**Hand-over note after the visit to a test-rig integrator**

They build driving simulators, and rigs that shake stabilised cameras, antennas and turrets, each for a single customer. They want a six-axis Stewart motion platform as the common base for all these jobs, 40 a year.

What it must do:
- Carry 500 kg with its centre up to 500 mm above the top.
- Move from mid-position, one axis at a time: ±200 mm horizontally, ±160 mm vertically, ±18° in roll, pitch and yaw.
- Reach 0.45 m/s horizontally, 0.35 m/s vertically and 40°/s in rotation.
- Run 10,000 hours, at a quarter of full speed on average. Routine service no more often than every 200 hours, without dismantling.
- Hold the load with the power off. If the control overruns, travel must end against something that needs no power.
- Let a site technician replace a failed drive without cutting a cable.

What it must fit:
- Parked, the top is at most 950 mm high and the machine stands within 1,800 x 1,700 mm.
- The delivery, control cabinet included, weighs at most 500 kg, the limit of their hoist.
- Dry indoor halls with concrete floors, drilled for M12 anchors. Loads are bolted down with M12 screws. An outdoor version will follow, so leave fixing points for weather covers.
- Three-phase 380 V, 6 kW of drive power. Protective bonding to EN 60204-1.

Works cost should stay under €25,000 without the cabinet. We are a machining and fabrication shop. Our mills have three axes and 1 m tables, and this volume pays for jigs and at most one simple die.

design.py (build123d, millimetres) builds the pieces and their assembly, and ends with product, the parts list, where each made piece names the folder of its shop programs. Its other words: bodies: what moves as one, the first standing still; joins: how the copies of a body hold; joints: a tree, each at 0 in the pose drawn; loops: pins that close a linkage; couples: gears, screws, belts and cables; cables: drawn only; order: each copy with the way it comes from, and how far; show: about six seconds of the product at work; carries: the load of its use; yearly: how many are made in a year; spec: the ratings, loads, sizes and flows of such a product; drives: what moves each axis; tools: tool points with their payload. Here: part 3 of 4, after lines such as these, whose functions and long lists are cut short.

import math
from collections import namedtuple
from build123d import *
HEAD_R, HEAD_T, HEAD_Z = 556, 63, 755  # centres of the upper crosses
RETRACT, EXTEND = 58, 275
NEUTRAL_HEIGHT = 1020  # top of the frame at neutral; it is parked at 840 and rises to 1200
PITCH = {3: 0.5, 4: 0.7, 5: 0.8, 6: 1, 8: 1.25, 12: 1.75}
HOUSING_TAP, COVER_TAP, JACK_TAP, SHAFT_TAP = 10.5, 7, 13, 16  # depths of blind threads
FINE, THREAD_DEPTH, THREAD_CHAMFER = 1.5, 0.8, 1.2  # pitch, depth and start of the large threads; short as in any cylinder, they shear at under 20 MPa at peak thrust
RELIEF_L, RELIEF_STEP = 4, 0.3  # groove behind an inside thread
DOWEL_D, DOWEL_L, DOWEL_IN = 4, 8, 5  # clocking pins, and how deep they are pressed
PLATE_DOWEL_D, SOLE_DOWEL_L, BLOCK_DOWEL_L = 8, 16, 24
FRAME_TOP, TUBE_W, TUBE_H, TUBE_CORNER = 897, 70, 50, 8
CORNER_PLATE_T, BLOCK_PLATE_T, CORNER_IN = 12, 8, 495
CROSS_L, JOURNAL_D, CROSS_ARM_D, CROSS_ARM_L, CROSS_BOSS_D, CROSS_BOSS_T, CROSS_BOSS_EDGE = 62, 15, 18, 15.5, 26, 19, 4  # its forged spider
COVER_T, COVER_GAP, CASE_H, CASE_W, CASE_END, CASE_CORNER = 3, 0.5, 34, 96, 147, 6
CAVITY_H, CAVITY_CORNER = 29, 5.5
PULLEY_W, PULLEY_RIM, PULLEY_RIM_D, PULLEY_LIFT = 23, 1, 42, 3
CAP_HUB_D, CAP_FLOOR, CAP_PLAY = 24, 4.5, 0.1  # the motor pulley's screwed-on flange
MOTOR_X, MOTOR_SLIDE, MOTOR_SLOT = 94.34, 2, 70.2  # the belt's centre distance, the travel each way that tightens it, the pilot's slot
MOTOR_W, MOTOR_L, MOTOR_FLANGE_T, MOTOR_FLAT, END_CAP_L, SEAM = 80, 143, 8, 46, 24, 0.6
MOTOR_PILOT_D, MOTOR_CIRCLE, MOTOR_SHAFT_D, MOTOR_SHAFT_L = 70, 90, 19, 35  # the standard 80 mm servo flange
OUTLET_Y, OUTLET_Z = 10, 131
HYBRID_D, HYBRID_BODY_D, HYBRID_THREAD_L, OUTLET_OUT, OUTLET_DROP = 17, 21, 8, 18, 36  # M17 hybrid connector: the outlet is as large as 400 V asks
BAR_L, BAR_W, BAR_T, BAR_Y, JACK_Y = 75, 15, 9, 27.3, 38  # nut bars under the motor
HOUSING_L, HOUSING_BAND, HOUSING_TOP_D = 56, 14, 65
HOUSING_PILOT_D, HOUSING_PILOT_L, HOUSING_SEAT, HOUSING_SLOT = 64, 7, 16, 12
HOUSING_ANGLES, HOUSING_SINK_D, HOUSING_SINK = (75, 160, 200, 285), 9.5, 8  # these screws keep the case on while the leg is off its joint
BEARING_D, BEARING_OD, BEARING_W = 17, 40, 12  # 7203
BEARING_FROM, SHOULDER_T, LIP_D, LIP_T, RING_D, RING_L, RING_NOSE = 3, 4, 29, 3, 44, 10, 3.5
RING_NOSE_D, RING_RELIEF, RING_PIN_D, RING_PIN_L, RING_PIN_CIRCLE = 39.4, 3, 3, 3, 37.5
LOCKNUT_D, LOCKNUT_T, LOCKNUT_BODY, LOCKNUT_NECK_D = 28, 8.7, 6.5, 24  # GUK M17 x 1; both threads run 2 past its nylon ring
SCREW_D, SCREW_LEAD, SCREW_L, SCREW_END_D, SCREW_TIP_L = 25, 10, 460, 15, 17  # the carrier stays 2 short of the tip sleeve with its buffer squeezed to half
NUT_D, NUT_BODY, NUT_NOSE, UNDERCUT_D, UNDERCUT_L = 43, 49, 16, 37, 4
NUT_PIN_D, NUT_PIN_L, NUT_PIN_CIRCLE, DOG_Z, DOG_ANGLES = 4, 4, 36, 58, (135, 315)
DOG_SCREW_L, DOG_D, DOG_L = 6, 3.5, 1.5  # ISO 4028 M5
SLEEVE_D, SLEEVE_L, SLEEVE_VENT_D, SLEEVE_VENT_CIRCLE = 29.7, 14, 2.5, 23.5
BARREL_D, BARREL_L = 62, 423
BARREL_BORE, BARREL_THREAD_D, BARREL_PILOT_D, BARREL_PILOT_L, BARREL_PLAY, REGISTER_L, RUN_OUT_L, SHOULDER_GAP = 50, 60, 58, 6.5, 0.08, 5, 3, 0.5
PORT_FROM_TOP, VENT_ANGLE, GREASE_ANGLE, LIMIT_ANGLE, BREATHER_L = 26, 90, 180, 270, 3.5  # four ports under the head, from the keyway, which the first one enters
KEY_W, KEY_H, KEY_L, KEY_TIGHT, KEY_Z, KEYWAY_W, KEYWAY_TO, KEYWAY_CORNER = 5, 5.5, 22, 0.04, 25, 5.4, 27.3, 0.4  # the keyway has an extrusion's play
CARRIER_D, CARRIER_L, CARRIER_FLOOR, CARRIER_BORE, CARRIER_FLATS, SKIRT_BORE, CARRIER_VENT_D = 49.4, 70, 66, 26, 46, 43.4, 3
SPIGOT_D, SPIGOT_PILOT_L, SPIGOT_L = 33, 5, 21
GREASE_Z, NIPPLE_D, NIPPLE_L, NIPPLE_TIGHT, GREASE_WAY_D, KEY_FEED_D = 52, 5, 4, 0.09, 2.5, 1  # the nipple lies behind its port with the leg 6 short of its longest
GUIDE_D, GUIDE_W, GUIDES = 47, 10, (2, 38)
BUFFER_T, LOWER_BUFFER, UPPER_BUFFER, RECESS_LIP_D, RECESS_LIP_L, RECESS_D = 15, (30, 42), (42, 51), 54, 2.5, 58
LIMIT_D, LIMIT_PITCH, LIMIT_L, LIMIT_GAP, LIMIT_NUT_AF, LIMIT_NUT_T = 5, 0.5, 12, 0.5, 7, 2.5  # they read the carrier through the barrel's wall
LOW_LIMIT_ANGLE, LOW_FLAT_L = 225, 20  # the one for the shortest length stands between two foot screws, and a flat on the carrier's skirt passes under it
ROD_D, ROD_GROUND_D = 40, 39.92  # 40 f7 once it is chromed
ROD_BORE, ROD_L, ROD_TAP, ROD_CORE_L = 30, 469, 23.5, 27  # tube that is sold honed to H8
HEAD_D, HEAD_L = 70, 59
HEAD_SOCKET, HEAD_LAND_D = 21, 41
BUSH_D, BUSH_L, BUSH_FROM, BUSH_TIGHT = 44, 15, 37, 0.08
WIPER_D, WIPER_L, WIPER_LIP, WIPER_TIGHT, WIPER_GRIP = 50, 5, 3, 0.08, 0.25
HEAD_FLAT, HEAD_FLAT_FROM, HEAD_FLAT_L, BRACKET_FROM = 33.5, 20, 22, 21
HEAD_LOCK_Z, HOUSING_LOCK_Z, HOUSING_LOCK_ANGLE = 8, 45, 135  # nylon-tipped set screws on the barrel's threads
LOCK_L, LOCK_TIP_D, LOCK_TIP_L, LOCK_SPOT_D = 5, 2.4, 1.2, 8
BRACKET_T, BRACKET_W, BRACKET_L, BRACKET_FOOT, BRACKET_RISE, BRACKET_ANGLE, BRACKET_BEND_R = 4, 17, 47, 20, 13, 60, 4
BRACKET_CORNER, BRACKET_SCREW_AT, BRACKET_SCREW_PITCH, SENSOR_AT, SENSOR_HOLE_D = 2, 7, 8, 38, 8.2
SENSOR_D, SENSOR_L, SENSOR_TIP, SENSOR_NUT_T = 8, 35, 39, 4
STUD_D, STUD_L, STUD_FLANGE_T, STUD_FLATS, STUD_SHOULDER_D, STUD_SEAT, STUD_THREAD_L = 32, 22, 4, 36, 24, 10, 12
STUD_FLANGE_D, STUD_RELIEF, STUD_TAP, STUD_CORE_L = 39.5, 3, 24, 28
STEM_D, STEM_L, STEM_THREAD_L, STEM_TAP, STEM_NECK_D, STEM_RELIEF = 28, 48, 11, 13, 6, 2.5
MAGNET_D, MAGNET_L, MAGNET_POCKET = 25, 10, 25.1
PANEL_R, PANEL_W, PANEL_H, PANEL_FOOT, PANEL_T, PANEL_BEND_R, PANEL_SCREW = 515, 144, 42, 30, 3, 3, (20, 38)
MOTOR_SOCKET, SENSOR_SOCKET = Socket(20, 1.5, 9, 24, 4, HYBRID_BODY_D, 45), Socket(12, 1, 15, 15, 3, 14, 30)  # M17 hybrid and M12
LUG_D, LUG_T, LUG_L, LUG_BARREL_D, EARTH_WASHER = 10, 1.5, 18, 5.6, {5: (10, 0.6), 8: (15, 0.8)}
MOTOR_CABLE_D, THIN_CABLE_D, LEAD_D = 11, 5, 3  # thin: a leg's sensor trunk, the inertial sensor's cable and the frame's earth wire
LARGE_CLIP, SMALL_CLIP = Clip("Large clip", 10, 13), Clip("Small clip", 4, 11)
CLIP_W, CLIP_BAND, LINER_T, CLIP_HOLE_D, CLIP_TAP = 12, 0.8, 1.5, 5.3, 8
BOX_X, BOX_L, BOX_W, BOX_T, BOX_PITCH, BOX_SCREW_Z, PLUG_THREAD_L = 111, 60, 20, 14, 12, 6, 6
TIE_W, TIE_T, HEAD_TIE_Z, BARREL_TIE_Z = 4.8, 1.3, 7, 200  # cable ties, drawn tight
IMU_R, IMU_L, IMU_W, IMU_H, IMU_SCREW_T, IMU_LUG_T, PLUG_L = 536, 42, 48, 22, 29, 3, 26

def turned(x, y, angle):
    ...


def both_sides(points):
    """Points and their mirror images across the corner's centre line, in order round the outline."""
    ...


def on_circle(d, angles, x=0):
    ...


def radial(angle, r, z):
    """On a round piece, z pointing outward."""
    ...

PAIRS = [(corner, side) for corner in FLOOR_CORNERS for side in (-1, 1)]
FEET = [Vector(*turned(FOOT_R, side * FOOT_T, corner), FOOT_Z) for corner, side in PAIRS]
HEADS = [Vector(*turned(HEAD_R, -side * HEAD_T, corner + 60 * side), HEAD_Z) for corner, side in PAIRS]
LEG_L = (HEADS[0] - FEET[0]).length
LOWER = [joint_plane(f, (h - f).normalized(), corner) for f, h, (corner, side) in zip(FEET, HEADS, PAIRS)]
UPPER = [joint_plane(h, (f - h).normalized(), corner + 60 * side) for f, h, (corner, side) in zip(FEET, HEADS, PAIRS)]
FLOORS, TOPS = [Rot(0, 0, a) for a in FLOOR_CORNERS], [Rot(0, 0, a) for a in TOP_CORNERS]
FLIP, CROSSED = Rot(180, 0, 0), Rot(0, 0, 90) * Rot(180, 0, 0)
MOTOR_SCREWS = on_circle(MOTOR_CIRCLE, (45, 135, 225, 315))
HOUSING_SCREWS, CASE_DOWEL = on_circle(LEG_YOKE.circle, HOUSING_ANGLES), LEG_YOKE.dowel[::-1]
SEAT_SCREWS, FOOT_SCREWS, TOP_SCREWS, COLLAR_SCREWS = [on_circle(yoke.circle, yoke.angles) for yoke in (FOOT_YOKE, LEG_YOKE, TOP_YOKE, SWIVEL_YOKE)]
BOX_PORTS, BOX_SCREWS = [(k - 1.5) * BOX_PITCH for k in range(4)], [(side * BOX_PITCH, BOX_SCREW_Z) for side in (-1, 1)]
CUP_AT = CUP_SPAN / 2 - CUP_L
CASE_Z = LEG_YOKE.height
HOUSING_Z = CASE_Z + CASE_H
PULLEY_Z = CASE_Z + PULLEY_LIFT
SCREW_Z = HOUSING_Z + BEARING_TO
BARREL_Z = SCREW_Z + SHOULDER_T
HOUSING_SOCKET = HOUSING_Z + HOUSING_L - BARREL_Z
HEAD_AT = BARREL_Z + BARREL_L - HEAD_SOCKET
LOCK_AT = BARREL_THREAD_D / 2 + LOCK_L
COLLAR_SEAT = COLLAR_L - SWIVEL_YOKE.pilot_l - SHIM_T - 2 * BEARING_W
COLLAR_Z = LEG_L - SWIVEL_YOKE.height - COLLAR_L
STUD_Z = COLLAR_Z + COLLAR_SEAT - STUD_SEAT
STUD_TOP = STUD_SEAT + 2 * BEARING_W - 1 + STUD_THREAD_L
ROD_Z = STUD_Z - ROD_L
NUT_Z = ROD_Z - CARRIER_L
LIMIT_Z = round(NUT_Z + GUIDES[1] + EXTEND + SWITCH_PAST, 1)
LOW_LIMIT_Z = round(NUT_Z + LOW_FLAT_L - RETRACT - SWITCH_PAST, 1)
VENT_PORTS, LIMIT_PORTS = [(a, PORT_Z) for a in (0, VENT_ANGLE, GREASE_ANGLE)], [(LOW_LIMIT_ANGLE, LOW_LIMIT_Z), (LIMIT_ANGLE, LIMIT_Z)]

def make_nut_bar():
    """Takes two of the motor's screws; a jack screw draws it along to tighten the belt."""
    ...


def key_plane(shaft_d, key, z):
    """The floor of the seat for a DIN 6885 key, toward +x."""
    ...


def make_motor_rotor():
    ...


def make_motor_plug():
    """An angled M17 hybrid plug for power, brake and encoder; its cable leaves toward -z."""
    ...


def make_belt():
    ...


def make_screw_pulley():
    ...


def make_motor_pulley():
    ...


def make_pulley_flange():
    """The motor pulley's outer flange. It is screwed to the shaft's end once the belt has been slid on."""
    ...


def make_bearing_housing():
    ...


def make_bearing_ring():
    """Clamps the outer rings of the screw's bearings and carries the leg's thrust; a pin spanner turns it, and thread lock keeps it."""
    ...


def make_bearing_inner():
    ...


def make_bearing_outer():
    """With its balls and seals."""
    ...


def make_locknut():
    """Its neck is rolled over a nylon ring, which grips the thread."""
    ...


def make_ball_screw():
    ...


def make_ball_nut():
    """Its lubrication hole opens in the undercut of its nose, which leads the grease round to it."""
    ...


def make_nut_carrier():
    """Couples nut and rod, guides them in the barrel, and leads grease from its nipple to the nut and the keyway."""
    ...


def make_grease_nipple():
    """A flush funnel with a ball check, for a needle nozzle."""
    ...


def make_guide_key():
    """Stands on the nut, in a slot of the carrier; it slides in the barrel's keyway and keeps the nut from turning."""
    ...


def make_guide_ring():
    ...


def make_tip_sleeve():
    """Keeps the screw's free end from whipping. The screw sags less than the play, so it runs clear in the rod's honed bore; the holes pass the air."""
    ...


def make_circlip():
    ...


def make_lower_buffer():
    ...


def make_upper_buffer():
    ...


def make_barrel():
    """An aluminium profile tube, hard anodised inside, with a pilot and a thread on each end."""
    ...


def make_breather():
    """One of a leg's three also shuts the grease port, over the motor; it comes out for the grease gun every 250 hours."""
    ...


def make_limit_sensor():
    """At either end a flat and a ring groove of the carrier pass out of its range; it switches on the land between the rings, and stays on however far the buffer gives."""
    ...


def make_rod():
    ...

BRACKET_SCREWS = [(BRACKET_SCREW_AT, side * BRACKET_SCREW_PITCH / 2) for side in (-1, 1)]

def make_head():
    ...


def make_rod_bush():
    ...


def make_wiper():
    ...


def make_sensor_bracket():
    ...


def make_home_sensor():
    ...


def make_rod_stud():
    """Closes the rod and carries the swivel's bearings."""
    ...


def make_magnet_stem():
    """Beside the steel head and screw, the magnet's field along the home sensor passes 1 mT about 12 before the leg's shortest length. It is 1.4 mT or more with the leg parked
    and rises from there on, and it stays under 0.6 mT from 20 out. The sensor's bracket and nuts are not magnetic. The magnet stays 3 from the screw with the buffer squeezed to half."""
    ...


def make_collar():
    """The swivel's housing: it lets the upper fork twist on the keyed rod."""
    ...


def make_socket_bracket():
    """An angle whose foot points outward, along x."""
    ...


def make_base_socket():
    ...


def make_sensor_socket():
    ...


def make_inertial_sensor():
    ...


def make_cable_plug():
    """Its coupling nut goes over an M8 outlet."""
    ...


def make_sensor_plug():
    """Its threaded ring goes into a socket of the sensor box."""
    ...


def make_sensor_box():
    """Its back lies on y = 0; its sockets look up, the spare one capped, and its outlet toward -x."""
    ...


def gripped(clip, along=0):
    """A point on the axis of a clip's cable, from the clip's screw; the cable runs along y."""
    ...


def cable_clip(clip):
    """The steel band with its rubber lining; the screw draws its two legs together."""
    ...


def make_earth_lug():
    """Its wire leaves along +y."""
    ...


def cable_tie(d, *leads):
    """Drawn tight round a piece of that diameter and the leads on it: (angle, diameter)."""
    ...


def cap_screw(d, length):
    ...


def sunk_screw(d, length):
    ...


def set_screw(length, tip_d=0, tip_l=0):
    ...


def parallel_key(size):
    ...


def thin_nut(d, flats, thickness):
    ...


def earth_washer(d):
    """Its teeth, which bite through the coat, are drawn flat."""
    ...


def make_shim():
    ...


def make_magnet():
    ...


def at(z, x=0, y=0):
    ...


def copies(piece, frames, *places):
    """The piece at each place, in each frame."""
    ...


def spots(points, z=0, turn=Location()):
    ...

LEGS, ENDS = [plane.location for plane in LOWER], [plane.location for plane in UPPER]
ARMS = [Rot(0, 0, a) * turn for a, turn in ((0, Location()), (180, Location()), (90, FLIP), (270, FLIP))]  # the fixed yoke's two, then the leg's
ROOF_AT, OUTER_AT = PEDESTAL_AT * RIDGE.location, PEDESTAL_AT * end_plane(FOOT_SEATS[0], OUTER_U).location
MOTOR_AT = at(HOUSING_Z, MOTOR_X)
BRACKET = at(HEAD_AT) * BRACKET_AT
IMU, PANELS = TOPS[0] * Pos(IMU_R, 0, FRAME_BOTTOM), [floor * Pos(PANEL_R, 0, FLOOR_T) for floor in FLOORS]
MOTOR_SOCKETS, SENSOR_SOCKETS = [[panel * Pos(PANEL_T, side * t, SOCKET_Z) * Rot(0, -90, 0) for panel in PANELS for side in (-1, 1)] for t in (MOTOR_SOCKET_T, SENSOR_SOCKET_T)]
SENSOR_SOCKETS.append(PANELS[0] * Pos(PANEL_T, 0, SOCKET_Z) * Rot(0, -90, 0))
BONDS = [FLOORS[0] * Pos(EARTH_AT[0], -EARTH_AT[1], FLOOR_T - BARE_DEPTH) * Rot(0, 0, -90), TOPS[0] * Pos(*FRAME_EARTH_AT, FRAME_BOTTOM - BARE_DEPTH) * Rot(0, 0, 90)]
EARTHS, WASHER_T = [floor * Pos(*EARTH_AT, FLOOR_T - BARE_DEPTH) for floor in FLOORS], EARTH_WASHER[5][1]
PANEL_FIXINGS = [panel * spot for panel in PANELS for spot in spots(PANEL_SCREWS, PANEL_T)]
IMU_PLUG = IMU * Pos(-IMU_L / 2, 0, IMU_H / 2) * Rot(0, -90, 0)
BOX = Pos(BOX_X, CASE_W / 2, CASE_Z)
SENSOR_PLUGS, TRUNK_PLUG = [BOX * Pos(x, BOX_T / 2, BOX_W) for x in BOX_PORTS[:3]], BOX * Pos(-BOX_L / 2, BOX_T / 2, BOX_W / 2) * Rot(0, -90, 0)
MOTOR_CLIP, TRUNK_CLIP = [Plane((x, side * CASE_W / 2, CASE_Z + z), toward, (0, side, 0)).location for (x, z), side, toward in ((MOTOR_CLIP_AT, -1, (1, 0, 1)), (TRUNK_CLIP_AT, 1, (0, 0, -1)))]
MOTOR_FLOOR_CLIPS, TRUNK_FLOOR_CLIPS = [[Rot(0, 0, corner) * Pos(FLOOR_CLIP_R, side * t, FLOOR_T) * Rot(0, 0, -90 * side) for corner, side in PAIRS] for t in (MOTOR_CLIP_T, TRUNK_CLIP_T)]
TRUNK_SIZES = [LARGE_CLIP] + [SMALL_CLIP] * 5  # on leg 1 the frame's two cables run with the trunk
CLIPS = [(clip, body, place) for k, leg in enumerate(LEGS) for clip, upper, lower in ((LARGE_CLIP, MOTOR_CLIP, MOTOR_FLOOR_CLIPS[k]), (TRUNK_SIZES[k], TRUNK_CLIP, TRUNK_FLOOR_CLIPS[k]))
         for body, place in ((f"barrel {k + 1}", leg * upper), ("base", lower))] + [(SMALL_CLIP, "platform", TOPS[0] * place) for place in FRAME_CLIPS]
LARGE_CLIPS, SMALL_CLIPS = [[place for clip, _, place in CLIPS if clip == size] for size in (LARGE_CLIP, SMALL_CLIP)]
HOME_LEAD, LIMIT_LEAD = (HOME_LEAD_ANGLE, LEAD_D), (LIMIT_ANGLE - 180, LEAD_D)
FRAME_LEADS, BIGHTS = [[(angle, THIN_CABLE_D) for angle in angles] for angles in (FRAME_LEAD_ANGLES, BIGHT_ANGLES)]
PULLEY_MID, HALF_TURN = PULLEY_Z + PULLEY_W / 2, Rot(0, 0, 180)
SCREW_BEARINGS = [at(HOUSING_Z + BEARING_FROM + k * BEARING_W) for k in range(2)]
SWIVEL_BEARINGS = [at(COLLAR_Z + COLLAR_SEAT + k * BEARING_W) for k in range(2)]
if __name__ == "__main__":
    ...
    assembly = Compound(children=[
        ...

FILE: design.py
        *copies(make_motor_rotor(), LEGS, MOTOR_AT),  # Motor rotor
        *copies(make_motor_plug(), LEGS, MOTOR_AT * Pos(MOTOR_W / 2, OUTLET_Y, OUTLET_Z)),  # Motor plug
        *copies(cap_screw(5, 20), [leg * MOTOR_AT for leg in LEGS], *spots(MOTOR_SCREWS, MOTOR_FLANGE_T)),  # Motor screw
        *copies(make_nut_bar(), LEGS, *[at(CASE_Z + CAVITY_H - BAR_T / 2, MOTOR_X) * turn * Pos(0, BAR_Y + BAR_W / 2) for turn in (Location(), FLIP)]),  # Nut bar
        *copies(cap_screw(4, 25), LEGS, *spots(both_sides([(CASE_END, JACK_Y)]), CASE_Z + CAVITY_H - BAR_T / 2, Rot(0, 90, 0))),  # Jack screw
        *copies(make_motor_pulley(), LEGS, at(PULLEY_Z, MOTOR_X)),  # Motor pulley
        *copies(make_pulley_flange(), LEGS, MOTOR_AT * at(-MOTOR_SHAFT_L)),  # Pulley flange
        *copies(sunk_screw(6, 16), LEGS, MOTOR_AT * at(-MOTOR_SHAFT_L - CAP_FLOOR) * FLIP),  # Pulley flange screw
        *copies(make_screw_pulley(), LEGS, at(PULLEY_Z)),  # Screw pulley
        *copies(parallel_key(6), LEGS, at(0, MOTOR_X) * key_plane(MOTOR_SHAFT_D, 6, PULLEY_MID).location),  # Motor key
        *copies(parallel_key(5), LEGS, key_plane(SCREW_END_D, 5, PULLEY_MID).location),  # Screw key
        *copies(set_screw(6), LEGS, at(0, MOTOR_X) * radial(90, MOTOR_SHAFT_D / 2 + 6, PULLEY_MID), radial(90, SCREW_END_D / 2 + 6, PULLEY_MID)),  # Pulley set screw
        *copies(make_belt(), LEGS, at(PULLEY_MID)),  # Belt
        *copies(make_bearing_housing(), LEGS, at(HOUSING_Z)),  # Bearing housing
        *copies(cap_screw(5, 35), LEGS, *spots(HOUSING_SCREWS, CASE_Z + HOUSING_SINK, FLIP)),  # Housing screw
        *copies(make_bearing_ring(), LEGS, at(HOUSING_Z + BEARING_FROM - RING_L)),  # Bearing ring
        *copies(make_bearing_inner(), LEGS, *SCREW_BEARINGS, *SWIVEL_BEARINGS),  # Bearing inner ring
        *copies(make_bearing_outer(), LEGS, *SCREW_BEARINGS, *SWIVEL_BEARINGS),  # Bearing outer ring
        *copies(make_locknut(), LEGS, SCREW_BEARINGS[0] * FLIP, SWIVEL_BEARINGS[1] * at(BEARING_W)),  # Locknut
        *copies(make_ball_screw(), LEGS, at(SCREW_Z)),  # Ball screw
        *copies(make_ball_nut(), LEGS, at(NUT_Z)),  # Ball nut
        *copies(make_tip_sleeve(), LEGS, at(SCREW_Z + SCREW_L)),  # Tip sleeve
        *copies(make_circlip(), LEGS, at(SCREW_Z + SCREW_L + SLEEVE_L)),  # Circlip
        *copies(make_nut_carrier(), LEGS, at(NUT_Z) * HALF_TURN),  # Nut carrier
        *copies(set_screw(DOG_SCREW_L, DOG_D, DOG_L), LEGS, *[radial(a, ROD_D / 2 - DOG_L + DOG_SCREW_L, NUT_Z + DOG_Z) for a in DOG_ANGLES]),  # Carrier set screw
        *copies(make_grease_nipple(), LEGS, HALF_TURN * radial(GREASE_ANGLE, CARRIER_D / 2 - NIPPLE_L, NUT_Z + GREASE_Z)),  # Grease nipple
        *copies(make_guide_key(), LEGS, HALF_TURN * radial(0, NUT_D / 2, NUT_Z + KEY_Z)),  # Guide key
        *copies(make_guide_ring(), LEGS, *[at(NUT_Z + z + GUIDE_W / 2) for z in GUIDES]),  # Guide ring
        *copies(make_lower_buffer(), LEGS, at(BARREL_Z)),  # Lower buffer
        *copies(make_upper_buffer(), LEGS, at(HEAD_AT + BUSH_FROM - BUFFER_T)),  # Upper buffer
        *copies(make_barrel(), LEGS, at(BARREL_Z) * HALF_TURN),  # Barrel
        *copies(make_breather(), LEGS, *[HALF_TURN * radial(a, BARREL_D / 2, z) for a, z in VENT_PORTS]),  # Breather
        *copies(make_limit_sensor(), LEGS, *[HALF_TURN * radial(a, CARRIER_D / 2 + LIMIT_GAP, z) for a, z in LIMIT_PORTS]),  # Limit sensor
        *copies(thin_nut(LIMIT_D, LIMIT_NUT_AF, LIMIT_NUT_T), LEGS, *[HALF_TURN * radial(a, BARREL_D / 2, z) for a, z in LIMIT_PORTS]),  # Limit sensor nut
        *copies(set_screw(LOCK_L, LOCK_TIP_D, LOCK_TIP_L), LEGS, radial(HOUSING_LOCK_ANGLE, LOCK_AT, HOUSING_Z + HOUSING_LOCK_Z), radial(90, LOCK_AT, HEAD_AT + HEAD_LOCK_Z)),  # Barrel set screw

        *copies(make_head(), LEGS, at(HEAD_AT)),  # Head
        *copies(make_rod_bush(), LEGS, at(HEAD_AT + BUSH_FROM)),  # Rod bush
        *copies(make_wiper(), LEGS, at(HEAD_AT + HEAD_L - WIPER_L)),  # Wiper
        *copies(make_sensor_bracket(), LEGS, BRACKET),  # Sensor bracket
        *copies(cap_screw(3, 8), [leg * BRACKET for leg in LEGS], *spots(BRACKET_SCREWS, BRACKET_T)),  # Bracket screw
        *copies(make_home_sensor(), LEGS, BRACKET * at(SENSOR_TIP - HEAD_FLAT, SENSOR_AT)),  # Home sensor
        *copies(thin_nut(SENSOR_D, 13, SENSOR_NUT_T), LEGS, *[BRACKET * at(BRACKET_RISE + z, SENSOR_AT) for z in (-SENSOR_NUT_T, BRACKET_T)]),  # Sensor nut
        *copies(make_rod(), LEGS, at(ROD_Z)),  # Rod
        *copies(make_rod_stud(), LEGS, at(STUD_Z)),  # Rod stud
        *copies(make_magnet_stem(), LEGS, at(STUD_Z - STUD_L)),  # Magnet stem
        *copies(make_magnet(), LEGS, at(STUD_Z - STUD_L - STEM_L)),  # Magnet
        *copies(make_collar(), ENDS, CROSSED * at(COLLAR_Z - LEG_L)),  # Collar
        *copies(make_shim(), LEGS, SWIVEL_BEARINGS[1] * at(BEARING_W)),  # Shim
        *copies(make_sensor_box(), LEGS, BOX),  # Sensor box
        *copies(cap_screw(4, 20), [leg * BOX for leg in LEGS], *[Pos(x, BOX_T, z) * Rot(-90, 0, 0) for x, z in BOX_SCREWS]),  # Sensor box screw
        *copies(make_sensor_plug(), LEGS, *SENSOR_PLUGS),  # Sensor plug
        *copies(make_cable_plug(), LEGS, TRUNK_PLUG),  # Trunk plug
        *copies(cable_clip(LARGE_CLIP), LARGE_CLIPS),  # Large clip
        *copies(cable_clip(SMALL_CLIP), SMALL_CLIPS),  # Small clip
        *copies(cap_screw(5, 8), [place for _, _, place in CLIPS], at(2 * CLIP_BAND)),  # Clip screw
        *copies(cable_tie(HEAD_D, HOME_LEAD), LEGS[1:], at(HEAD_AT + HEAD_TIE_Z)),  # Sensor tie
        *copies(cable_tie(BARREL_D, HOME_LEAD, LIMIT_LEAD), LEGS[1:], at(BARREL_TIE_Z)),  # Lead tie
        LEGS[0] * at(HEAD_AT + HEAD_TIE_Z) * cable_tie(HEAD_D, HOME_LEAD, *FRAME_LEADS, *BIGHTS),  # Head tie-1
        LEGS[0] * at(BARREL_TIE_Z) * cable_tie(BARREL_D, HOME_LEAD, LIMIT_LEAD, *FRAME_LEADS),  # Barrel tie-1
        *copies(make_socket_bracket(), PANELS),  # Socket bracket
        *copies(cap_screw(5, 12), PANEL_FIXINGS, at(WASHER_T)),  # Socket screw
        *copies(make_base_socket(), MOTOR_SOCKETS),  # Base socket
        *copies(thin_nut(MOTOR_SOCKET.thread_d, MOTOR_SOCKET.flats, MOTOR_SOCKET.nut_t), MOTOR_SOCKETS, at(PANEL_T)),  # Base socket nut
        *copies(make_sensor_socket(), SENSOR_SOCKETS),  # Sensor socket
        *copies(thin_nut(SENSOR_SOCKET.thread_d, SENSOR_SOCKET.flats, SENSOR_SOCKET.nut_t), SENSOR_SOCKETS, at(PANEL_T)),  # Sensor socket nut
        *copies(earth_washer(5), BONDS + EARTHS + PANEL_FIXINGS),  # Earth washer
        *copies(make_earth_lug(), BONDS, at(WASHER_T)),  # Earth lug
        *copies(cap_screw(5, 8), [bond * at(LUG_T) for bond in BONDS] + EARTHS, at(WASHER_T)),  # Earth screw
        IMU * make_inertial_sensor(),  # Inertial sensor-1
        *copies(cap_screw(4, 12), [IMU], *spots(both_sides([(0, IMU_SCREW_T)]), IMU_LUG_T)),  # Inertial sensor screw
        IMU_PLUG * make_cable_plug(),  # Inertial sensor plug-1
    ])


# ---------------------------------------------------------------- product
STEEL, STRONG_STEEL, YOKE_STEEL, SHAFT_STEEL = "mild steel S235", "structural steel S355", "alloy steel 42CrMo4", "steel C45"
ORANGE, BLACK, BLACKED = "#c8701c paint", "#2b2b2b paint", "blackened steel"
MADE = {
    "Floor plate": (STEEL, ORANGE), "Sole plate": (STEEL, ORANGE), "Pedestal": (STEEL, ORANGE), "Pedestal side": (STEEL, ORANGE), "Pedestal rib": (STEEL, ORANGE),
    "Pedestal cleat": (STEEL, ORANGE), "Outer plate": (STEEL, ORANGE), "Tie beam": (STRONG_STEEL, BLACK),
    "Long tube": (STEEL, BLACK), "Short tube": (STEEL, BLACK), "Corner plate": (STEEL, ORANGE), "Block plate": (STEEL, ORANGE), "Joint block": (STEEL, ORANGE),
    "Foot yoke": (YOKE_STEEL, BLACKED), "Leg yoke": (YOKE_STEEL, BLACKED), "Top yoke": (YOKE_STEEL, BLACKED), "Swivel yoke": (YOKE_STEEL, BLACKED),
    "Case cover": (STEEL, BLACKED), "Belt case": (STEEL, BLACKED), "Nut bar": (STEEL, BLACKED), "Pulley flange": (SHAFT_STEEL, BLACKED),
    "Bearing housing": (SHAFT_STEEL, BLACKED), "Bearing ring": (SHAFT_STEEL, BLACKED), "Nut carrier": (SHAFT_STEEL, "bright steel"),
    "Guide key": ("phosphor bronze", "bronze"), "Tip sleeve": ("acetal (POM)", "white plastic"),
    "Lower buffer": ("TPU", "#8c2a20 rubber"), "Upper buffer": ("TPU", "#8c2a20 rubber"),  # polyurethane, 92 Shore A
    "Barrel": ("aluminium 6061-T6", ORANGE), "Head": (SHAFT_STEEL, BLACKED), "Sensor bracket": ("aluminium 5052-H32", "black anodised aluminium"),
    "Rod": ("stainless steel 304", "chrome"), "Rod stud": (YOKE_STEEL, BLACKED), "Magnet stem": ("aluminium 6061-T6", "aluminium"), "Collar": (SHAFT_STEEL, BLACKED),
    "Socket bracket": (STEEL, ORANGE), "Frame boss": (STEEL, BLACK),
}
# Tightened to torque with medium thread lock, as are the large threads and the jack screws once the belt is tight; the earthing screws go in dry
SCREWS = {
    "Sole screw": "ISO4762 M8x16", "Outer plate screw": "ISO4762 M8x20", "Beam screw": "ISO4762 M8x12", "Wing screw": "ISO10642 M8x25",
    "Block plate screw": "ISO4762 M8x16", "Frame screw": "ISO4762 M8x30", "Joint block screw": "ISO10642 M8x20", "Seat screw": "ISO4762 M6x16", "Foot screw": "ISO4762 M6x60",
    "Top yoke screw": "ISO4762 M5x12", "Collar screw": "ISO4762 M5x40", "Cover screw": "ISO4762 M4x8", "Motor screw": "ISO4762 M5x20", "Jack screw": "ISO4762 M4x25",
    "Housing screw": "ISO4762 M5x35", "Bracket screw": "ISO4762 M3x8", "Socket screw": "ISO4762 M5x12", "Inertial sensor screw": "ISO4762 M4x12",
    "Clip screw": "ISO4762 M5x8", "Sensor box screw": "ISO4762 M4x20", "Earth screw": "ISO4762 M5x8", "Pulley set screw": "ISO4026 M5x6", "Pulley flange screw": "ISO10642 M6x16",
}


def thread(male, d, pitch, start, end):
    start, end = [(0, 0, p) if isinstance(p, (int, float)) else p for p in (start, end)]
    return {"male": male, "d": d, "pitch": pitch, "from": start, "to": end}


def unit(name, material, finish, grams, *threads, **more):
    return {"bought": name, "material": material, "finish": finish, "grams": grams, **({"threads": threads} if threads else {}), **more}


MOTOR = "AC servo motor 80 frame, 1 kW, 400 V, 3.18 N m rated, 9.5 N m peak, 3000 rpm rated, 5000 rpm top, with thermal protector, 24 V spring brake and multi-turn absolute encoder"
BALL_SCREW = f"ball screw and nut {SCREW_D} x {SCREW_LEAD}, thread {SCREW_L} long, flangeless nut with M40 x 1.5 nose, spanner holes and lubrication hole, ends machined, 19 kN"
BEARING = "angular contact ball bearing 7203 B 2RS, 17 x 40 x 12, for pairing"
BOUGHT = {
    **{name: {"bought": size, "finish": BLACKED} for name, size in SCREWS.items()},
    **{name: {"bought": f"ISO2338 {DOWEL_D}x{DOWEL_L}"} for name in ("Foot dowel", "Top dowel")},
    **{name: {"bought": f"ISO2338 {PLATE_DOWEL_D}x{length}"} for name, length in (("Sole dowel", SOLE_DOWEL_L), ("Joint block dowel", BLOCK_DOWEL_L))},
    "Cross": unit("forged one-piece spider of a 27 x 70 universal joint cross kit, case-hardened and ground", "case-hardening steel 16MnCr5", BLACKED, 180),
    "Needle cup": unit("needle bearing cup 15 x 27 x 19 of a 27 x 70 cross kit, sealed, with thrust face and clip groove", "bearing steel", BLACKED, 55),
    "Cup clip": unit("crescent circlip for a 27 mm bearing cup, 1.5 thick, graded to take up the end play", "spring steel", BLACKED, 1.8, flexible=True),
    "Shaft plug": unit("domed snap-in hole plug 36 for 3 mm sheet", "PA6", "black plastic", 5),
    "Servo motor": unit(MOTOR, "aluminium", BLACK, 3100, thread(True, HYBRID_D, 1, (MOTOR_W / 2, OUTLET_Y, OUTLET_Z), (MOTOR_W / 2 + HYBRID_THREAD_L, OUTLET_Y, OUTLET_Z))),
    "Motor rotor": unit(MOTOR, "steel", "bright steel", 900, thread(False, 6, 1, -MOTOR_SHAFT_L, SHAFT_TAP - MOTOR_SHAFT_L)),
    "Motor plug": unit("keyed angled M17 hybrid servo plug, metal, screen clamped all round, 3 power contacts and earth 630 V 14 A, 5 signal contacts", "zinc", BLACK, 70,
                       thread(False, HYBRID_D, 1, (0, 0, 0), (HYBRID_THREAD_L, 0, 0))),
    "Motor pulley": unit("timing pulley HTD 5M, 24 teeth, 20 mm belt, flanged on one side, bore 19, keyway", "steel", "bright steel", 122, thread(False, 5, 0.8, (0, MOTOR_SHAFT_D / 2, PULLEY_W / 2), (0, 17, PULLEY_W / 2))),
    "Screw pulley": unit("timing pulley HTD 5M, 38 teeth, 20 mm belt, bore 15, keyway", "steel", "bright steel", 440, thread(False, 5, 0.8, (0, SCREW_END_D / 2, PULLEY_W / 2), (0, 27, PULLEY_W / 2))),
    "Belt": unit("timing belt round-tooth 5 mm, high torque, 20 wide, endless, 345 long, 69 teeth", "rubber", "black rubber", 25, flexible=True),
    "Motor key": unit("parallel key DIN6885 A 6 x 6 x 20, steel C45", "steel C45", "bright steel", 5.3),
    "Screw key": unit("parallel key DIN6885 A 5 x 5 x 20, steel C45", "steel C45", "bright steel", 3.7),
    "Bearing inner ring": unit(BEARING, "bearing steel", "bright steel", 22),
    "Bearing outer ring": unit(BEARING, "bearing steel", "bright steel", 43),
    "Locknut": unit("self-locking slotted shaft nut GUK M17 x 1 with nylon ring, 28 x 8.7", "steel", "zinc steel", 19, thread(False, BEARING_D, 1, 0, LOCKNUT_T)),
    "Shim": unit("laminated peel shim 33 x 40, sold 1.6 thick in layers of 0.05, peeled to about 1", "stainless steel", "bright steel", 3),
    "Ball screw": unit(BALL_SCREW, "bearing steel", "bright steel", 1755, thread(True, BEARING_D, 1, PULLEY_Z + PULLEY_W - SCREW_Z, 1 - 2 * BEARING_W)),
    "Ball nut": unit(BALL_SCREW, "bearing steel", "grey steel", 460, thread(True, ROD_D, FINE, NUT_BODY + UNDERCUT_L, NUT_BODY + NUT_NOSE)),
    "Grease nipple": unit("drive-in flush funnel grease nipple 5 x 3.7 with serrated shank and ball check", "steel", "zinc steel", 0.45),
    "Circlip": unit("shaft circlip DIN 471 15 x 1, groove 14.3 x 1.1", "spring steel", BLACKED, 0.7, flexible=True),
    "Guide ring": unit("slit piston guide ring 47 x 50 x 9.8, filled PTFE", "PTFE", "#d8cf9a plastic", 5, flexible=True),
    "Barrel set screw": unit("nylon-tipped grub screw M5, 5 long", "steel", BLACKED, 0.36, thread(True, 5, 0.8, 0, LOCK_TIP_L - LOCK_L)),
    "Carrier set screw": unit("socket set screw with dog point ISO 4028 M5 x 6", "steel", BLACKED, 0.55, thread(True, 5, 0.8, 0, DOG_L - DOG_SCREW_L)),
    "Breather": unit("sintered bronze vent plug M5, flush", "sintered bronze", "bronze", 0.45, thread(True, 5, 0.8, 0, -BREATHER_L)),
    "Rod bush": unit("wrapped bronze bush 40 x 44 x 15, PTFE lined", "bronze", "bronze", 32),
    "Wiper": unit("rod wiper 40 x 50 x 5, 8 over its lip, NBR in a steel case", "rubber NBR", "black rubber", 10),
    "Home sensor": unit("magnetic proximity sensor M8 x 1, switching at 1 mT of either pole, 24 V PNP, with 0.7 m lead and moulded M8 plug", "stainless steel", "#b8609c plastic", 12, thread(True, SENSOR_D, 1, 0, SENSOR_L - 8)),
    "Sensor nut": unit("brass sensor lock nut M8 x 1, 13 across flats", "brass", "black nickel", 3.2, thread(False, SENSOR_D, 1, 0, SENSOR_NUT_T)),
    "Limit sensor": unit("inductive proximity sensor M5 x 0.5, 12 long, flush, 1 mm range, 24 V PNP normally closed, with lead and moulded M8 plug", "stainless steel", BLACKED, 1.5, thread(True, LIMIT_D, LIMIT_PITCH, 0, LIMIT_L)),
    "Limit sensor nut": unit("sensor lock nut M5 x 0.5, 7 across flats", "steel", BLACKED, 0.4, thread(False, LIMIT_D, LIMIT_PITCH, 0, LIMIT_NUT_T)),
    "Magnet": {"bought": f"MAGNET {MAGNET_D}x{MAGNET_L}"},
    "Sensor box": unit("passive distribution box, four keyed M8 sockets and an M8 outlet of 6 poles, IP67, 30 V 2 A", "PA6", "black plastic", 30,
                       thread(True, 8, 1, (-BOX_L / 2, BOX_T / 2, BOX_W / 2), (-BOX_L / 2 - PLUG_THREAD_L, BOX_T / 2, BOX_W / 2)),
                       *[thread(False, 8, 1, (x, BOX_T / 2, BOX_W), (x, BOX_T / 2, BOX_W - PLUG_THREAD_L)) for x in BOX_PORTS[:3]]),
    "Sensor plug": unit("keyed M8 plug, 3 poles, moulded on its sensor's lead, 60 V 3 A", "PA6", "black plastic", 6, thread(True, 8, 1, 0, 0.5 - PLUG_THREAD_L)),
    "Trunk plug": unit("keyed plug with M8 coupling nut, 6 poles, moulded on its drag-chain cable, 30 V 2 A", "PA6", "black plastic", 8, thread(False, 8, 1, 0, PLUG_THREAD_L)),
    **{clip.name: unit(f"cushioned cable clamp {clip.d} mm, black steel band {CLIP_W} wide with EPDM lining, M5 eye", "steel", BLACKED, grams) for clip, grams in ((LARGE_CLIP, 6.5), (SMALL_CLIP, 4.4))},
    "Earth lug": unit("tubular crimp lug for 4 mm2 wire and an M5 screw", "copper", "tin", 2.5),
    **{name: unit("black nylon cable tie, 4.8 wide, 300 long", "PA6", "black plastic", 2, flexible=True) for name in ("Sensor tie", "Head tie")},
    **{name: unit("orange nylon cable tie, 4.8 wide, 300 long", "PA6", "#c8701c plastic", 2, flexible=True) for name in ("Lead tie", "Barrel tie")},
    "Base socket": unit("keyed M17 hybrid panel socket with cable gland, metal, screen clamped all round, IP67, 3 power contacts and earth 630 V 14 A, 5 signal contacts", "zinc", "nickel", 85,
                        thread(True, MOTOR_SOCKET.thread_d, MOTOR_SOCKET.pitch, 0, MOTOR_SOCKET.thread_l)),
    "Sensor socket": unit("keyed M12 panel socket, 5 poles, moulded on the end of one cable, IP67, 60 V 4 A", "brass", "nickel", 20, thread(True, SENSOR_SOCKET.thread_d, SENSOR_SOCKET.pitch, 0, SENSOR_SOCKET.thread_l)),
    **{f"{name} socket nut": unit(f"brass lock nut M{s.thread_d} x {s.pitch} with cutting edges, {s.flats} across flats", "brass", "nickel", grams, thread(False, s.thread_d, s.pitch, 0, s.nut_t))
       for name, s, grams in (("Base", MOTOR_SOCKET, 6), ("Sensor", SENSOR_SOCKET, 2))},
    **{name: unit(f"serrated earthing washer DIN 6798 A for M{size}, captive on its screw", "spring steel", "zinc steel", grams) for name, size, grams in (("Earth washer", 5, 0.25), ("Beam washer", 8, 0.75))},
    "Inertial sensor": unit("inertial measurement unit, 6 axes, 24 V 1 W, CAN, M8 socket", "aluminium", BLACK, 75, thread(True, 8, 1, (-IMU_L / 2, 0, IMU_H / 2), (-IMU_L / 2 - PLUG_THREAD_L, 0, IMU_H / 2))),
    "Inertial sensor plug": unit("keyed sensor plug with M8 coupling nut, moulded on its four-core lead, 30 V 3 A", "PA6", "black plastic", 8, thread(False, 8, 1, 0, PLUG_THREAD_L)),
}
THREADS = {
    "Bearing housing": [thread(False, RING_D, FINE, -HOUSING_PILOT_L, BEARING_FROM - RING_RELIEF),
                        thread(False, BARREL_THREAD_D, FINE, HOUSING_L - HOUSING_SOCKET + REGISTER_L + RELIEF_L, HOUSING_L - RUN_OUT_L)],
    "Bearing ring": [thread(True, RING_D, FINE, 0, RING_L - RING_NOSE)],
    "Barrel": [thread(True, BARREL_THREAD_D, FINE, BARREL_PILOT_L, HOUSING_SOCKET - RUN_OUT_L), thread(True, BARREL_THREAD_D, FINE, BARREL_L - HEAD_SOCKET + RUN_OUT_L, BARREL_L - BARREL_PILOT_L)],
    "Head": [thread(False, BARREL_THREAD_D, FINE, RUN_OUT_L, HEAD_SOCKET - REGISTER_L - RELIEF_L)],
    "Nut carrier": [thread(False, ROD_D, FINE, NUT_BODY, CARRIER_FLOOR - STUD_RELIEF), thread(True, STUD_D, FINE, CARRIER_L + SPIGOT_PILOT_L + STUD_RELIEF, CARRIER_L + SPIGOT_L)],
    "Rod": [thread(False, STUD_D, FINE, SPIGOT_PILOT_L, ROD_TAP), thread(False, STUD_D, FINE, ROD_L - STUD_TAP, ROD_L)],
    "Rod stud": [thread(True, STUD_D, FINE, -STUD_L, -STUD_RELIEF), thread(True, BEARING_D, 1, STUD_TOP - STUD_THREAD_L, STUD_TOP), thread(False, 8, PITCH[8], -STUD_L, STEM_TAP - STUD_L)],
    "Magnet stem": [thread(True, 8, PITCH[8], STEM_RELIEF, STEM_THREAD_L)],
}
pieces = {name: {"folder": name.lower().replace(" ", "_"), "material": material, "finish": finish} for name, (material, finish) in MADE.items()} | BOUGHT
for name, planned in THREADS.items():
    pieces[name]["threads"] = planned


def share(k):
    """Names the copies of the k-th leg, joint or corner: of(name, n) all n of them, of(name, n, 0, 2) some."""
    return lambda name, n=1, *which: [f"{name}-{k * n + i + 1}" for i in which or range(n)]


def put(names, way, travel):
    return {"put": names, "from": way, "travel": travel}


TILT_IN, TILT_ABOUT, WAY_OFF = 26, (-21, 0, -30), [(-32, -4), (-25, -40)]  # how a yoke goes over the bare spider


def joint_steps(joint, plane, yokes, dowels):
    """A joint is built on the bench: each yoke is tilted over the spider, then the cups are pressed in from outside and clipped."""
    of = share(joint)
    steps = [{"put": of("Cross")}]
    for yoke, ears in zip(yokes, (plane, Plane(plane.location * CROSSED))):
        steps += [{"put": [yoke], "turn": {"at": ears.from_local_coords(TILT_ABOUT), "axis": ears.y_dir, "angle": TILT_IN}, "path": [ears.x_dir * u + ears.z_dir * w for u, w in WAY_OFF]}]
    for arm in range(4):
        axes = Plane(plane.location * ARMS[arm])
        steps += [put(of("Needle cup", 4, arm), axes.x_dir, 25), {"put": of("Cup clip", 4, arm), "path": [axes.z_dir * 26, axes.x_dir * 40]}]
    return [*steps, put(dowels[:1], -plane.z_dir, 20), put(dowels[1:], plane.z_dir, 20)]


UP, DOWN, RUN_IN = Vector(0, 0, 1), Vector(0, 0, -1), 10
bodies = {"base": [], "platform": ["Inertial sensor-1", "Inertial sensor plug-1", *share(0)("Inertial sensor screw", 2), "Earth washer-2", "Earth lug-2", "Earth screw-2"]}
joins, joints, loops, couples, drives = [], [], [], [], []
base_steps, socket_steps, frame_steps, top_steps, leg_steps, last_steps, run_in = [], [], [], [], [], [], {}

for k, (floor, top) in enumerate(zip(FLOORS, TOPS)):
    of, outward = share(k), Plane(floor * OUTER_AT).z_dir
    bodies["base"] += of("Floor plate")
    bodies["platform"] += [c for name, n in (("Long tube", 1), ("Short tube", 1), ("Frame boss", 6), ("Corner plate", 1), ("Block plate", 1), ("Joint block", 1), ("Wing screw", 4),
                                             ("Block plate screw", 3), ("Frame screw", 2), ("Joint block screw", 4), ("Joint block dowel", 2)) for c in of(name, n)]
    joins += [[*of("Short tube"), tube, "weld"] for tube in (*of("Long tube"), *share((k - 1) % 3)("Long tube"))]  # MAG butt welds at the bevelled mitres, ground flush; drawn without their seams
    joins += [[boss, *of(f"{tube} tube"), "weld"] for tube, which in (("Long", (0, 1, 2, 3)), ("Short", (4, 5))) for boss in of("Frame boss", 6, *which)]  # all round in a groove, ground flush
    joins += [[pin, *of(plate), "press"] for pins, plate in (("Sole dowel", "Floor plate"), ("Joint block dowel", "Block plate")) for pin in of(pins, 2)]
    # MAG fillets of 5 on the sole plate and inside the cleat; the roof's fingers are welded in their grooves and ground flush. Drawn without beads
    joins += [[wall, *of(other), "weld"] for wall in of("Pedestal rib", 2) + of("Pedestal side", 2) for other in ("Sole plate", "Pedestal cleat", "Pedestal")]
    base_steps += [
        {"group": f"corner {k + 1}", "steps": [
            {"put": of("Sole plate")}, put(of("Pedestal rib", 2), UP, 40), put(of("Pedestal side", 2), UP, 40), put(of("Pedestal cleat"), outward, 60),
            put(of("Pedestal"), Plane(floor * ROOF_AT).z_dir, 80), put(of("Outer plate"), outward, 120), put(of("Outer plate screw", 6), outward, 60)]},
        put(of("Floor plate"), Plane(floor).x_dir, 300) if k else {"put": of("Floor plate")},
        put(of("Sole dowel", 2), UP, 30), put([f"@corner {k + 1}"], UP, 60), put(of("Sole screw", 7), UP, 120), put(share((k + 1) % 3)("Tie beam"), UP, 60)]
    inward = -Plane(floor).x_dir
    sensor_sockets = lambda name: of(name, 2) + [f"{name}-7"] * (k == 0)
    socket_steps += [
        put(of("Socket bracket"), UP, 40), put([f"Earth washer-{i}" for i in (3 + k, 6 + 2 * k, 7 + 2 * k)], UP, 50), put([*of("Socket screw", 2), f"Earth screw-{3 + k}"], UP, 50),
        put(of("Base socket", 2) + sensor_sockets("Sensor socket"), -inward, 25), put(of("Base socket nut", 2) + sensor_sockets("Sensor socket nut"), inward, 30)]
    frame_steps += [put(of("Short tube"), UP, 80) if k else {"put": of("Short tube")}, put(of("Long tube"), UP, 80), put(of("Frame boss", 6), DOWN, 30)]
    top_steps += [
        put(of("Corner plate"), DOWN, 40), put(of("Wing screw", 4), DOWN, 40),
        {"group": f"bracket {k + 1}", "steps": [
            {"put": of("Block plate")}, put(of("Joint block dowel", 2), DOWN, 30), put(of("Joint block"), DOWN, 40), put(of("Joint block screw", 4), UP, 40)]},
        put([f"@bracket {k + 1}"], DOWN, 60), put(of("Block plate screw", 3) + of("Frame screw", 2), DOWN, 100)]
base_steps += [put(share(0)("Beam washer", 12), UP, 60), put(share(0)("Beam screw", 12), UP, 60)]

for k, (low, high) in enumerate(zip(LOWER, UPPER)):
    n, of, of_top = k + 1, share(k), share(k + 6)
    x, y, z = low.x_dir, low.y_dir, low.z_dir
    out = lambda angle: x.rotate(Axis((0, 0, 0), z), angle)
    cups = lambda joint, *arms: joint("Needle cup", 4, *arms) + joint("Cup clip", 4, *arms)
    listed = lambda *items: [c for item in items for c in (of(item) if isinstance(item, str) else of(*item))]
    bodies["base"] += listed("Foot yoke", ("Seat screw", 8), ("Foot dowel", 2, 0)) + cups(of, 0, 1)
    bodies["platform"] += listed("Top yoke", ("Top yoke screw", 4), ("Top dowel", 2, 0)) + cups(of_top, 0, 1)
    collar = listed("Collar", "Shim", ("Bearing outer ring", 4, 2, 3))
    bodies |= {
        f"foot cross {n}": of("Cross"),
        f"barrel {n}": cups(of, 2, 3) + listed(
            "Leg yoke", ("Foot screw", 4), ("Foot dowel", 2, 1), "Case cover", "Belt case", ("Cover screw", 4), "Shaft plug", "Servo motor",
            "Motor plug", ("Motor screw", 4), ("Nut bar", 2), ("Jack screw", 2), "Belt", "Bearing housing", ("Housing screw", 4), "Bearing ring", ("Bearing outer ring", 4, 0, 1),
            "Lower buffer", "Upper buffer", "Barrel", ("Breather", 3), ("Barrel set screw", 2), "Head", "Rod bush", "Wiper", "Sensor bracket", ("Bracket screw", 2),
            "Home sensor", ("Sensor nut", 2), ("Limit sensor", 2), ("Limit sensor nut", 2), "Sensor box", ("Sensor box screw", 2), ("Sensor plug", 3), "Trunk plug"),
        f"rotor {n}": listed("Motor rotor", "Motor pulley", "Motor key", ("Pulley set screw", 2, 0), "Pulley flange", "Pulley flange screw"),
        f"screw {n}": listed("Ball screw", "Screw pulley", "Screw key", ("Pulley set screw", 2, 1), ("Bearing inner ring", 4, 0, 1), ("Locknut", 2, 0), "Tip sleeve", "Circlip"),
        f"rod {n}": listed("Rod", "Ball nut", "Nut carrier", ("Carrier set screw", 2), "Grease nipple", "Guide key", ("Guide ring", 2), "Rod stud", "Magnet stem", "Magnet", ("Bearing inner ring", 4, 2, 3), ("Locknut", 2, 1)),
        f"swivel {n}": cups(of_top, 2, 3) + collar + listed("Swivel yoke", ("Collar screw", 4), ("Top dowel", 2, 1)),
        f"head cross {n}": of_top("Cross")}
    run_in |= {copy: z * -RUN_IN for copy in bodies[f"rod {n}"] + collar}

    foot_yokes, top_yokes = listed("Foot yoke", "Leg yoke"), listed("Top yoke", "Swivel yoke")
    for joint, yokes in ((of, foot_yokes), (of_top, top_yokes)):
        for arm in range(4):
            joins += [[*joint("Needle cup", 4, arm), yokes[arm // 2], "press"], [*joint("Cup clip", 4, arm), *joint("Needle cup", 4, arm), "snap"]]
    joins += [[pin, yoke, "press"] for pin, yoke in zip(of("Foot dowel", 2) + of("Top dowel", 2), foot_yokes + top_yokes)]
    joins += [[ring, *of("Nut carrier"), "snap"] for ring in of("Guide ring", 2)]
    joins += [[*of(a), *of(b), how] for a, b, how in (
        ("Shaft plug", "Case cover", "snap"), ("Circlip", "Ball screw", "snap"), ("Guide key", "Nut carrier", "press"), ("Grease nipple", "Nut carrier", "press"),
        ("Lower buffer", "Bearing housing", "glue"), ("Upper buffer", "Head", "glue"), ("Rod bush", "Head", "press"), ("Wiper", "Head", "press"), ("Magnet", "Magnet stem", "glue"))]

    hinge = lambda name, on, moves, point, axis, swing=None: {"name": f"{name} {n}", "type": "hinge", "on": on, "moves": moves, "at": point, "axis": axis} | ({"range": [-swing, swing]} if swing else {})
    joints += [
        hinge("foot swing", "base", f"foot cross {n}", low.origin, x, 35),
        hinge("foot tilt", f"foot cross {n}", f"barrel {n}", low.origin, y, 35),
        {"name": f"leg {n}", "type": "slide", "on": f"barrel {n}", "moves": f"rod {n}", "at": low.from_local_coords((0, 0, HEAD_AT)), "axis": z, "range": [-RETRACT, EXTEND]},
        hinge("screw", f"barrel {n}", f"screw {n}", low.from_local_coords((0, 0, SCREW_Z - BEARING_W)), z),
        hinge("motor", f"barrel {n}", f"rotor {n}", low.from_local_coords((MOTOR_X, 0, HOUSING_Z)), z),
        hinge("twist", f"rod {n}", f"swivel {n}", low.from_local_coords((0, 0, COLLAR_Z + COLLAR_SEAT + BEARING_W)), z, 45),
        hinge("head tilt", f"swivel {n}", f"head cross {n}", high.origin, high.y_dir, 45)]
    if k == 0:
        joints += [hinge("head swing", "head cross 1", "platform", high.origin, high.x_dir, 46)]
    else:
        loops += [{"between": [f"head cross {n}", "platform"], "at": high.origin + high.x_dir * side * (CUP_AT + CROSS_L / 2) / 2, "axis": high.x_dir} for side in (-1, 1)]
    couples += [{"follows": f"screw {n}", "drive": f"leg {n}", "ratio": -360 / SCREW_LEAD, "between": listed("Ball screw", "Ball nut"), "unit": True},
                {"follows": f"motor {n}", "drive": f"screw {n}", "between": listed("Motor pulley", "Screw pulley"), "belt": of("Belt")[0]}]
    # 3.18 and 9.5 N m through 38 : 24 teeth and a lead of 10, at 87% in all; 3500 rpm
    drives += [{"joint": f"leg {n}", "by": listed("Servo motor", "Motor rotor"), "rated": 2750, "peak": 8200, "speed": 368, "brake": True}]

    bearing = lambda i: listed(("Bearing inner ring", 4, i), ("Bearing outer ring", 4, i))
    # With the frame propped, its motor and trunk unplugged and their clips undone (on leg 1 the ties cut too), a leg comes off its two joints
    # by four foot screws and four collar screws. A new belt then slides on, with cover and pulley flange off
    leg_steps += [
        {"group": f"foot joint {n}", "steps": joint_steps(k, low, foot_yokes, of("Foot dowel", 2))}, put([f"@foot joint {n}"], z, 60),
        *[{"put": of("Seat screw", 8, i), "path": [z * 17, (x * u + y * v).normalized() * 15, z * 120]} for i, (u, v) in enumerate(SEAT_SCREWS)],
        {"group": f"carrier {n}", "steps": [{"put": of("Nut carrier")}, put(of("Guide ring", 2, 0), -z, 20), put(of("Guide ring", 2, 1), z, 60), put(of("Grease nipple"), x, 10)]},
        {"group": f"head {n}", "steps": [
            {"put": of("Head")}, put(of("Rod bush"), -z, 60), put(of("Upper buffer"), -z, 40), put(of("Wiper"), z, 15), put(of("Sensor bracket"), y, 20),
            put(of("Bracket screw", 2), y, 30)]},
        # Each sensor takes its lock nut over its face, and is screwed in with its lead unplugged
        {"group": f"home sensor {n}", "steps": [{"put": of("Home sensor")}, put(of("Sensor nut", 2, 1), -y, 25)]},
        *[{"group": f"limit sensor {n}.{i + 1}", "steps": [{"put": of("Limit sensor", 2, i)}, put(of("Limit sensor nut", 2, i), -out(a + 180), 15)]} for i, (a, _) in enumerate(LIMIT_PORTS)],
        {"group": f"stud {n}", "steps": [{"put": of("Magnet stem")}, put(of("Magnet"), -z, 15), put(of("Rod stud"), z, 20)]},
        {"group": f"motor {n}", "steps": [
            {"put": listed("Servo motor", "Motor rotor")}, put(of("Motor key"), x, 50), put(of("Motor pulley"), -z, 40), put(of("Pulley set screw", 2, 0), y, 40)]},
        {"group": f"leg {n}", "steps": [
            {"put": of("Bearing housing")}, put(of("Lower buffer"), z, 30), put(listed("Ball screw", "Ball nut"), z, 100), put(bearing(1), -z, 70), put(bearing(0), -z, 60),
            put(of("Locknut", 2, 0), -z, 45), put(of("Bearing ring"), -z, 45), put(of("Screw key"), x, 50), put(of("Screw pulley"), -z, 30), put(of("Pulley set screw", 2, 1), y, 50),
            put(of("Belt case"), -z, 50), put(of("Housing screw", 4), -z, 50),
            put([f"@carrier {n}"], z, 410), *[put(of("Carrier set screw", 2, i), out(a), 20) for i, a in enumerate(DOG_ANGLES)],
            put(of("Guide key"), -x, 15), put(of("Tip sleeve"), z, 25), put(of("Circlip"), z, 10), put(of("Rod"), z, 340), put(of("Barrel"), z, 630),
            put(of("Barrel set screw", 2, 0), y - x, 30), put([f"@head {n}"], z, 230), put(of("Barrel set screw", 2, 1), y, 50),
            *[put(of("Breather", 3, i), out(a + 180), 60) for i, (a, _) in enumerate(VENT_PORTS)],
            *[put([f"@limit sensor {n}.{i + 1}"], out(a + 180), 60) for i, (a, _) in enumerate(LIMIT_PORTS)], put(of("Sensor nut", 2, 0), z, 25), put([f"@home sensor {n}"], y, 40),
            put([f"@stud {n}"], z, 80), put(of("Collar"), z, 50), put(bearing(2), z, 45), put(bearing(3), z, 30), put(of("Locknut", 2, 1), z, 20), put(of("Shim"), z, 20),
            put([f"@motor {n}"], z, 45), put(of("Nut bar", 2), -z, 40), put(of("Motor screw", 4), z, 160),
            put(of("Belt"), -z, 40), put(of("Pulley flange"), -z, 20), put(of("Pulley flange screw"), -z, 30), put(of("Jack screw", 2), x, 40),
            put(of("Case cover"), -z, 20), put(of("Cover screw", 4), -z, 20), put(of("Shaft plug"), -z, 20),
            put(of("Sensor box"), y, 30), put(of("Sensor box screw", 2), y, 30), put(of("Sensor plug", 3), z, 15)]},
        put([f"@leg {n}"], z, 70), *[{"put": of("Foot screw", 4, i), "path": [z * 190, (x * u + y * v).normalized() * 30]} for i, (u, v) in enumerate(FOOT_SCREWS)],
        put(of("Motor plug"), x, 20), put(of("Trunk plug"), -x, 15)]
    top_steps += [
        {"group": f"head joint {n}", "steps": joint_steps(k + 6, high, top_yokes, of("Top dowel", 2))}, put([f"@head joint {n}"], -z, 60),
        *[{"put": of("Top yoke screw", 4, i), "path": [z * -13, (high.x_dir * u + high.y_dir * v).normalized() * 18, z * -110]} for i, (u, v) in enumerate(TOP_SCREWS)]]
    last_steps += [{"put": of("Collar screw", 4, i), "path": [z * -50, (high.y_dir * u + high.x_dir * v).normalized() * 40]} for i, (u, v) in enumerate(COLLAR_SCREWS)]

for i, (clip, body, place) in enumerate(CLIPS):
    n = [size for size, _, _ in CLIPS[:i + 1]].count(clip)
    fitted, up, inward = [f"{clip.name}-{n}", f"Clip screw-{i + 1}"], Plane(place).z_dir, -Vector(place.position.X, place.position.Y).normalized()
    bodies[body] += fitted
    last_steps += [{"put": [copy], "path": [up * 15, inward * 120]} if body == "base" else put([copy], up, 15) for copy in fitted]
TIES = [("Head tie-1", "Head", 1), ("Barrel tie-1", "Barrel", 1), *((f"{tie} tie-{n - 1}", holder, n) for tie, holder in (("Sensor", "Head"), ("Lead", "Barrel")) for n in range(2, 7))]
for tie, holder, n in TIES:
    bodies[f"barrel {n}"].append(tie)
    joins.append([tie, f"{holder}-{n}", "tie"])

order = [
    *base_steps, *socket_steps, *[put([f"Earth {name}-1"], UP, 40) for name in ("washer", "lug", "screw")],
    *leg_steps,
    {"group": "frame", "steps": frame_steps},
    {"group": "platform", "steps": [
        {"put": ["@frame"]}, *top_steps, put(["Inertial sensor-1"], UP, 70), put(share(0)("Inertial sensor screw", 2), UP, 70), put(["Inertial sensor plug-1"], Plane(IMU_PLUG).z_dir, 30),
        *[put([f"Earth {name}-2"], UP, 70) for name in ("washer", "lug", "screw")]]},
    # The legs stand in a jig with their rods run in; the hoist lowers the platform, and each rod is run out on to its yoke's pilot
    {**put(["@platform"], UP, 200), "aside": run_in}, *last_steps,
    {"put": [tie for tie, _, _ in TIES], "in_place": "tied"}]


def legs_for(surge=0, sway=0, heave=0, roll=0, pitch=0, yaw=0):
    """The six legs' travel for a pose of the frame about neutral; it turns about the middle of its six crosses."""
    move = Pos(sway, surge, HEAD_Z + NEUTRAL_HEIGHT - FRAME_TOP + heave) * Rot(pitch, roll, yaw) * Pos(0, 0, -HEAD_Z)
    return {f"leg {k + 1}": round(((move * Pos(head)).position - foot).length - LEG_L, 1) for k, (foot, head) in enumerate(zip(FEET, HEADS))}


POSES = [dict(heave=180), dict(surge=240), dict(sway=-220), dict(roll=21), dict(pitch=22), dict(yaw=22), dict(heave=-190)]


def laid(body, frame, corners, radius):
    """A cable's way over one body, from corner to corner with bends of that radius."""
    points = [(frame * Pos(corner)).position for corner in corners]
    ways = [(b - a).normalized() for a, b in zip(points, points[1:])]
    through = [[body, points[0], ways[0]]]
    for point, before, after in zip(points[1:], ways, ways[1:]):
        run = radius * math.tan(math.radians(before.get_angle(after)) / 2)
        through += [[body, point - before * run, before], [body, point + after * run, after]]
    return [*through, [body, points[-1], ways[-1]]]


def to_base(k, way, loop, landing, d, strand=(0, 0)):
    """Over leg k and through its clip, down a free loop, through the clip on the floor plate and on over that, where t counts toward the leg's own side.
    way ends with the straight run into the upper clip, and landing starts with the one out of the lower; strand: the cable's place in a bundle, across and up."""
    (corner, side), (clip, upper, lower, radius, lean), (across, up) = PAIRS[k], loop, strand
    radius += up
    on_leg = lambda along: (upper * gripped(clip, along) * Pos(-up, 0, across)).position
    on_floor = lambda along, out=0, rise=0: (lower * gripped(clip, side * along) * Pos(across - out, 0, rise - up)).position
    onward = [(Rot(0, 0, corner) * Pos(r, side * t, z)).position for r, t, z in landing[1:]]
    return [*laid(f"barrel {k + 1}", LEGS[k], [*way[:-1], on_leg(-way[-1]), on_leg(CLIP_W / 2)], FIXED_BEND * d),
            *laid("base", Location(), [on_floor(-LOOP_RUN - radius, lean, 2 * radius), on_floor(-LOOP_RUN - radius), on_floor(-CLIP_W / 2)], radius)[1:],
            *laid("base", Location(), [on_floor(CLIP_W / 2), on_floor(landing[0]), *onward], FIXED_BEND * d)]


def from_frame(start, place):
    """A cable on the corner plate leaves over its inner edge, and comes back in a turn to drop through its clip."""
    (r, t, z), foot, out = start, (place * gripped(SMALL_CLIP, CLIP_W / 2)).position, CORNER_IN - TURN_OUT
    return laid("platform", TOPS[0], [start, (out, t, z), (out, (t + foot.Y) / 2, z + TURN_UP), (foot.X, foot.Y, z + TURN_UP), foot], FIXED_BEND * THIN_CABLE_D)


def round_leg(angle, *places):
    """Points (radius, z) at that angle round a leg."""
    return [(*turned(r, 0, angle), z) for r, z in places]


def into_box(port, rise):
    """A lead's last corner, over its plug, and the plug's end."""
    return [(SENSOR_PLUGS[port] * at(PLUG_L + z)).position for z in (rise, 0)]


# The cables' ways. Between its two clips a motor cable arches free for 630 mm and bends no tighter than R 95 at any pose (7.5 diameters are 83),
# and a trunk for 370 mm at R 50 or more; neither touches floor, plate or leg. Here the lowest quarter turn of each loop keeps its shape
FIXED_BEND, LOOP_RUN, MOTOR_LOOP_R, TRUNK_LOOP_R, TURN_OUT, TURN_UP = 3.3, 37, 120, 55, 39, 33
MOTOR_LEANS, TRUNK_LEANS = (160, -20), (-40, 90)  # a loop leans outward from the corner where its clip is on the leg's outer side
MOTOR_LOOPS = [(LARGE_CLIP, MOTOR_CLIP, lower, MOTOR_LOOP_R, lean) for lower, lean in zip(MOTOR_FLOOR_CLIPS, 3 * MOTOR_LEANS)]
TRUNK_LOOPS = [(clip, TRUNK_CLIP, lower, TRUNK_LOOP_R, lean) for clip, lower, lean in zip(TRUNK_SIZES, TRUNK_FLOOR_CLIPS, 3 * TRUNK_LEANS)]
TRUNK_STRAND, *FRAME_STRANDS = on_circle(THIN_CABLE_D / math.sin(math.radians(60)), (270, 150, 30))
PLUG_X, SENSOR_Z, LIMIT_END = MOTOR_X + MOTOR_W / 2 + OUTLET_OUT, HEAD_AT + BRACKET_FROM + SENSOR_AT, CARRIER_D / 2 + LIMIT_GAP + LIMIT_L
(LEAD_ON_HEAD, LEAD_ON_BARREL), (ON_HEAD, ON_BARREL) = [[(piece + d) / 2 for piece in (HEAD_D, BARREL_D)] for d in (LEAD_D, THIN_CABLE_D)]
MOTOR_WAY = [(PLUG_X, OUTLET_Y, HOUSING_Z + OUTLET_Z - OUTLET_DROP), (PLUG_X, OUTLET_Y, 165), (160, 23, 27), 62]
TRUNK_WAY = [*((TRUNK_PLUG * at(PLUG_L + run)).position for run in (0, 5)), 13]
LOW_LIMIT_WAY = [*round_leg(LOW_LIMIT_ANGLE - 180, (LIMIT_END, LOW_LIMIT_Z), (75, LOW_LIMIT_Z)), *into_box(0, 30)]
LIMIT_WAY = [*round_leg(LIMIT_LEAD[0], (LIMIT_END, LIMIT_Z), (48, LIMIT_Z), (48, LIMIT_Z - 16), (LEAD_ON_BARREL, LIMIT_Z - 45), (LEAD_ON_BARREL, BARREL_TIE_Z - 22)), *into_box(1, 62)]
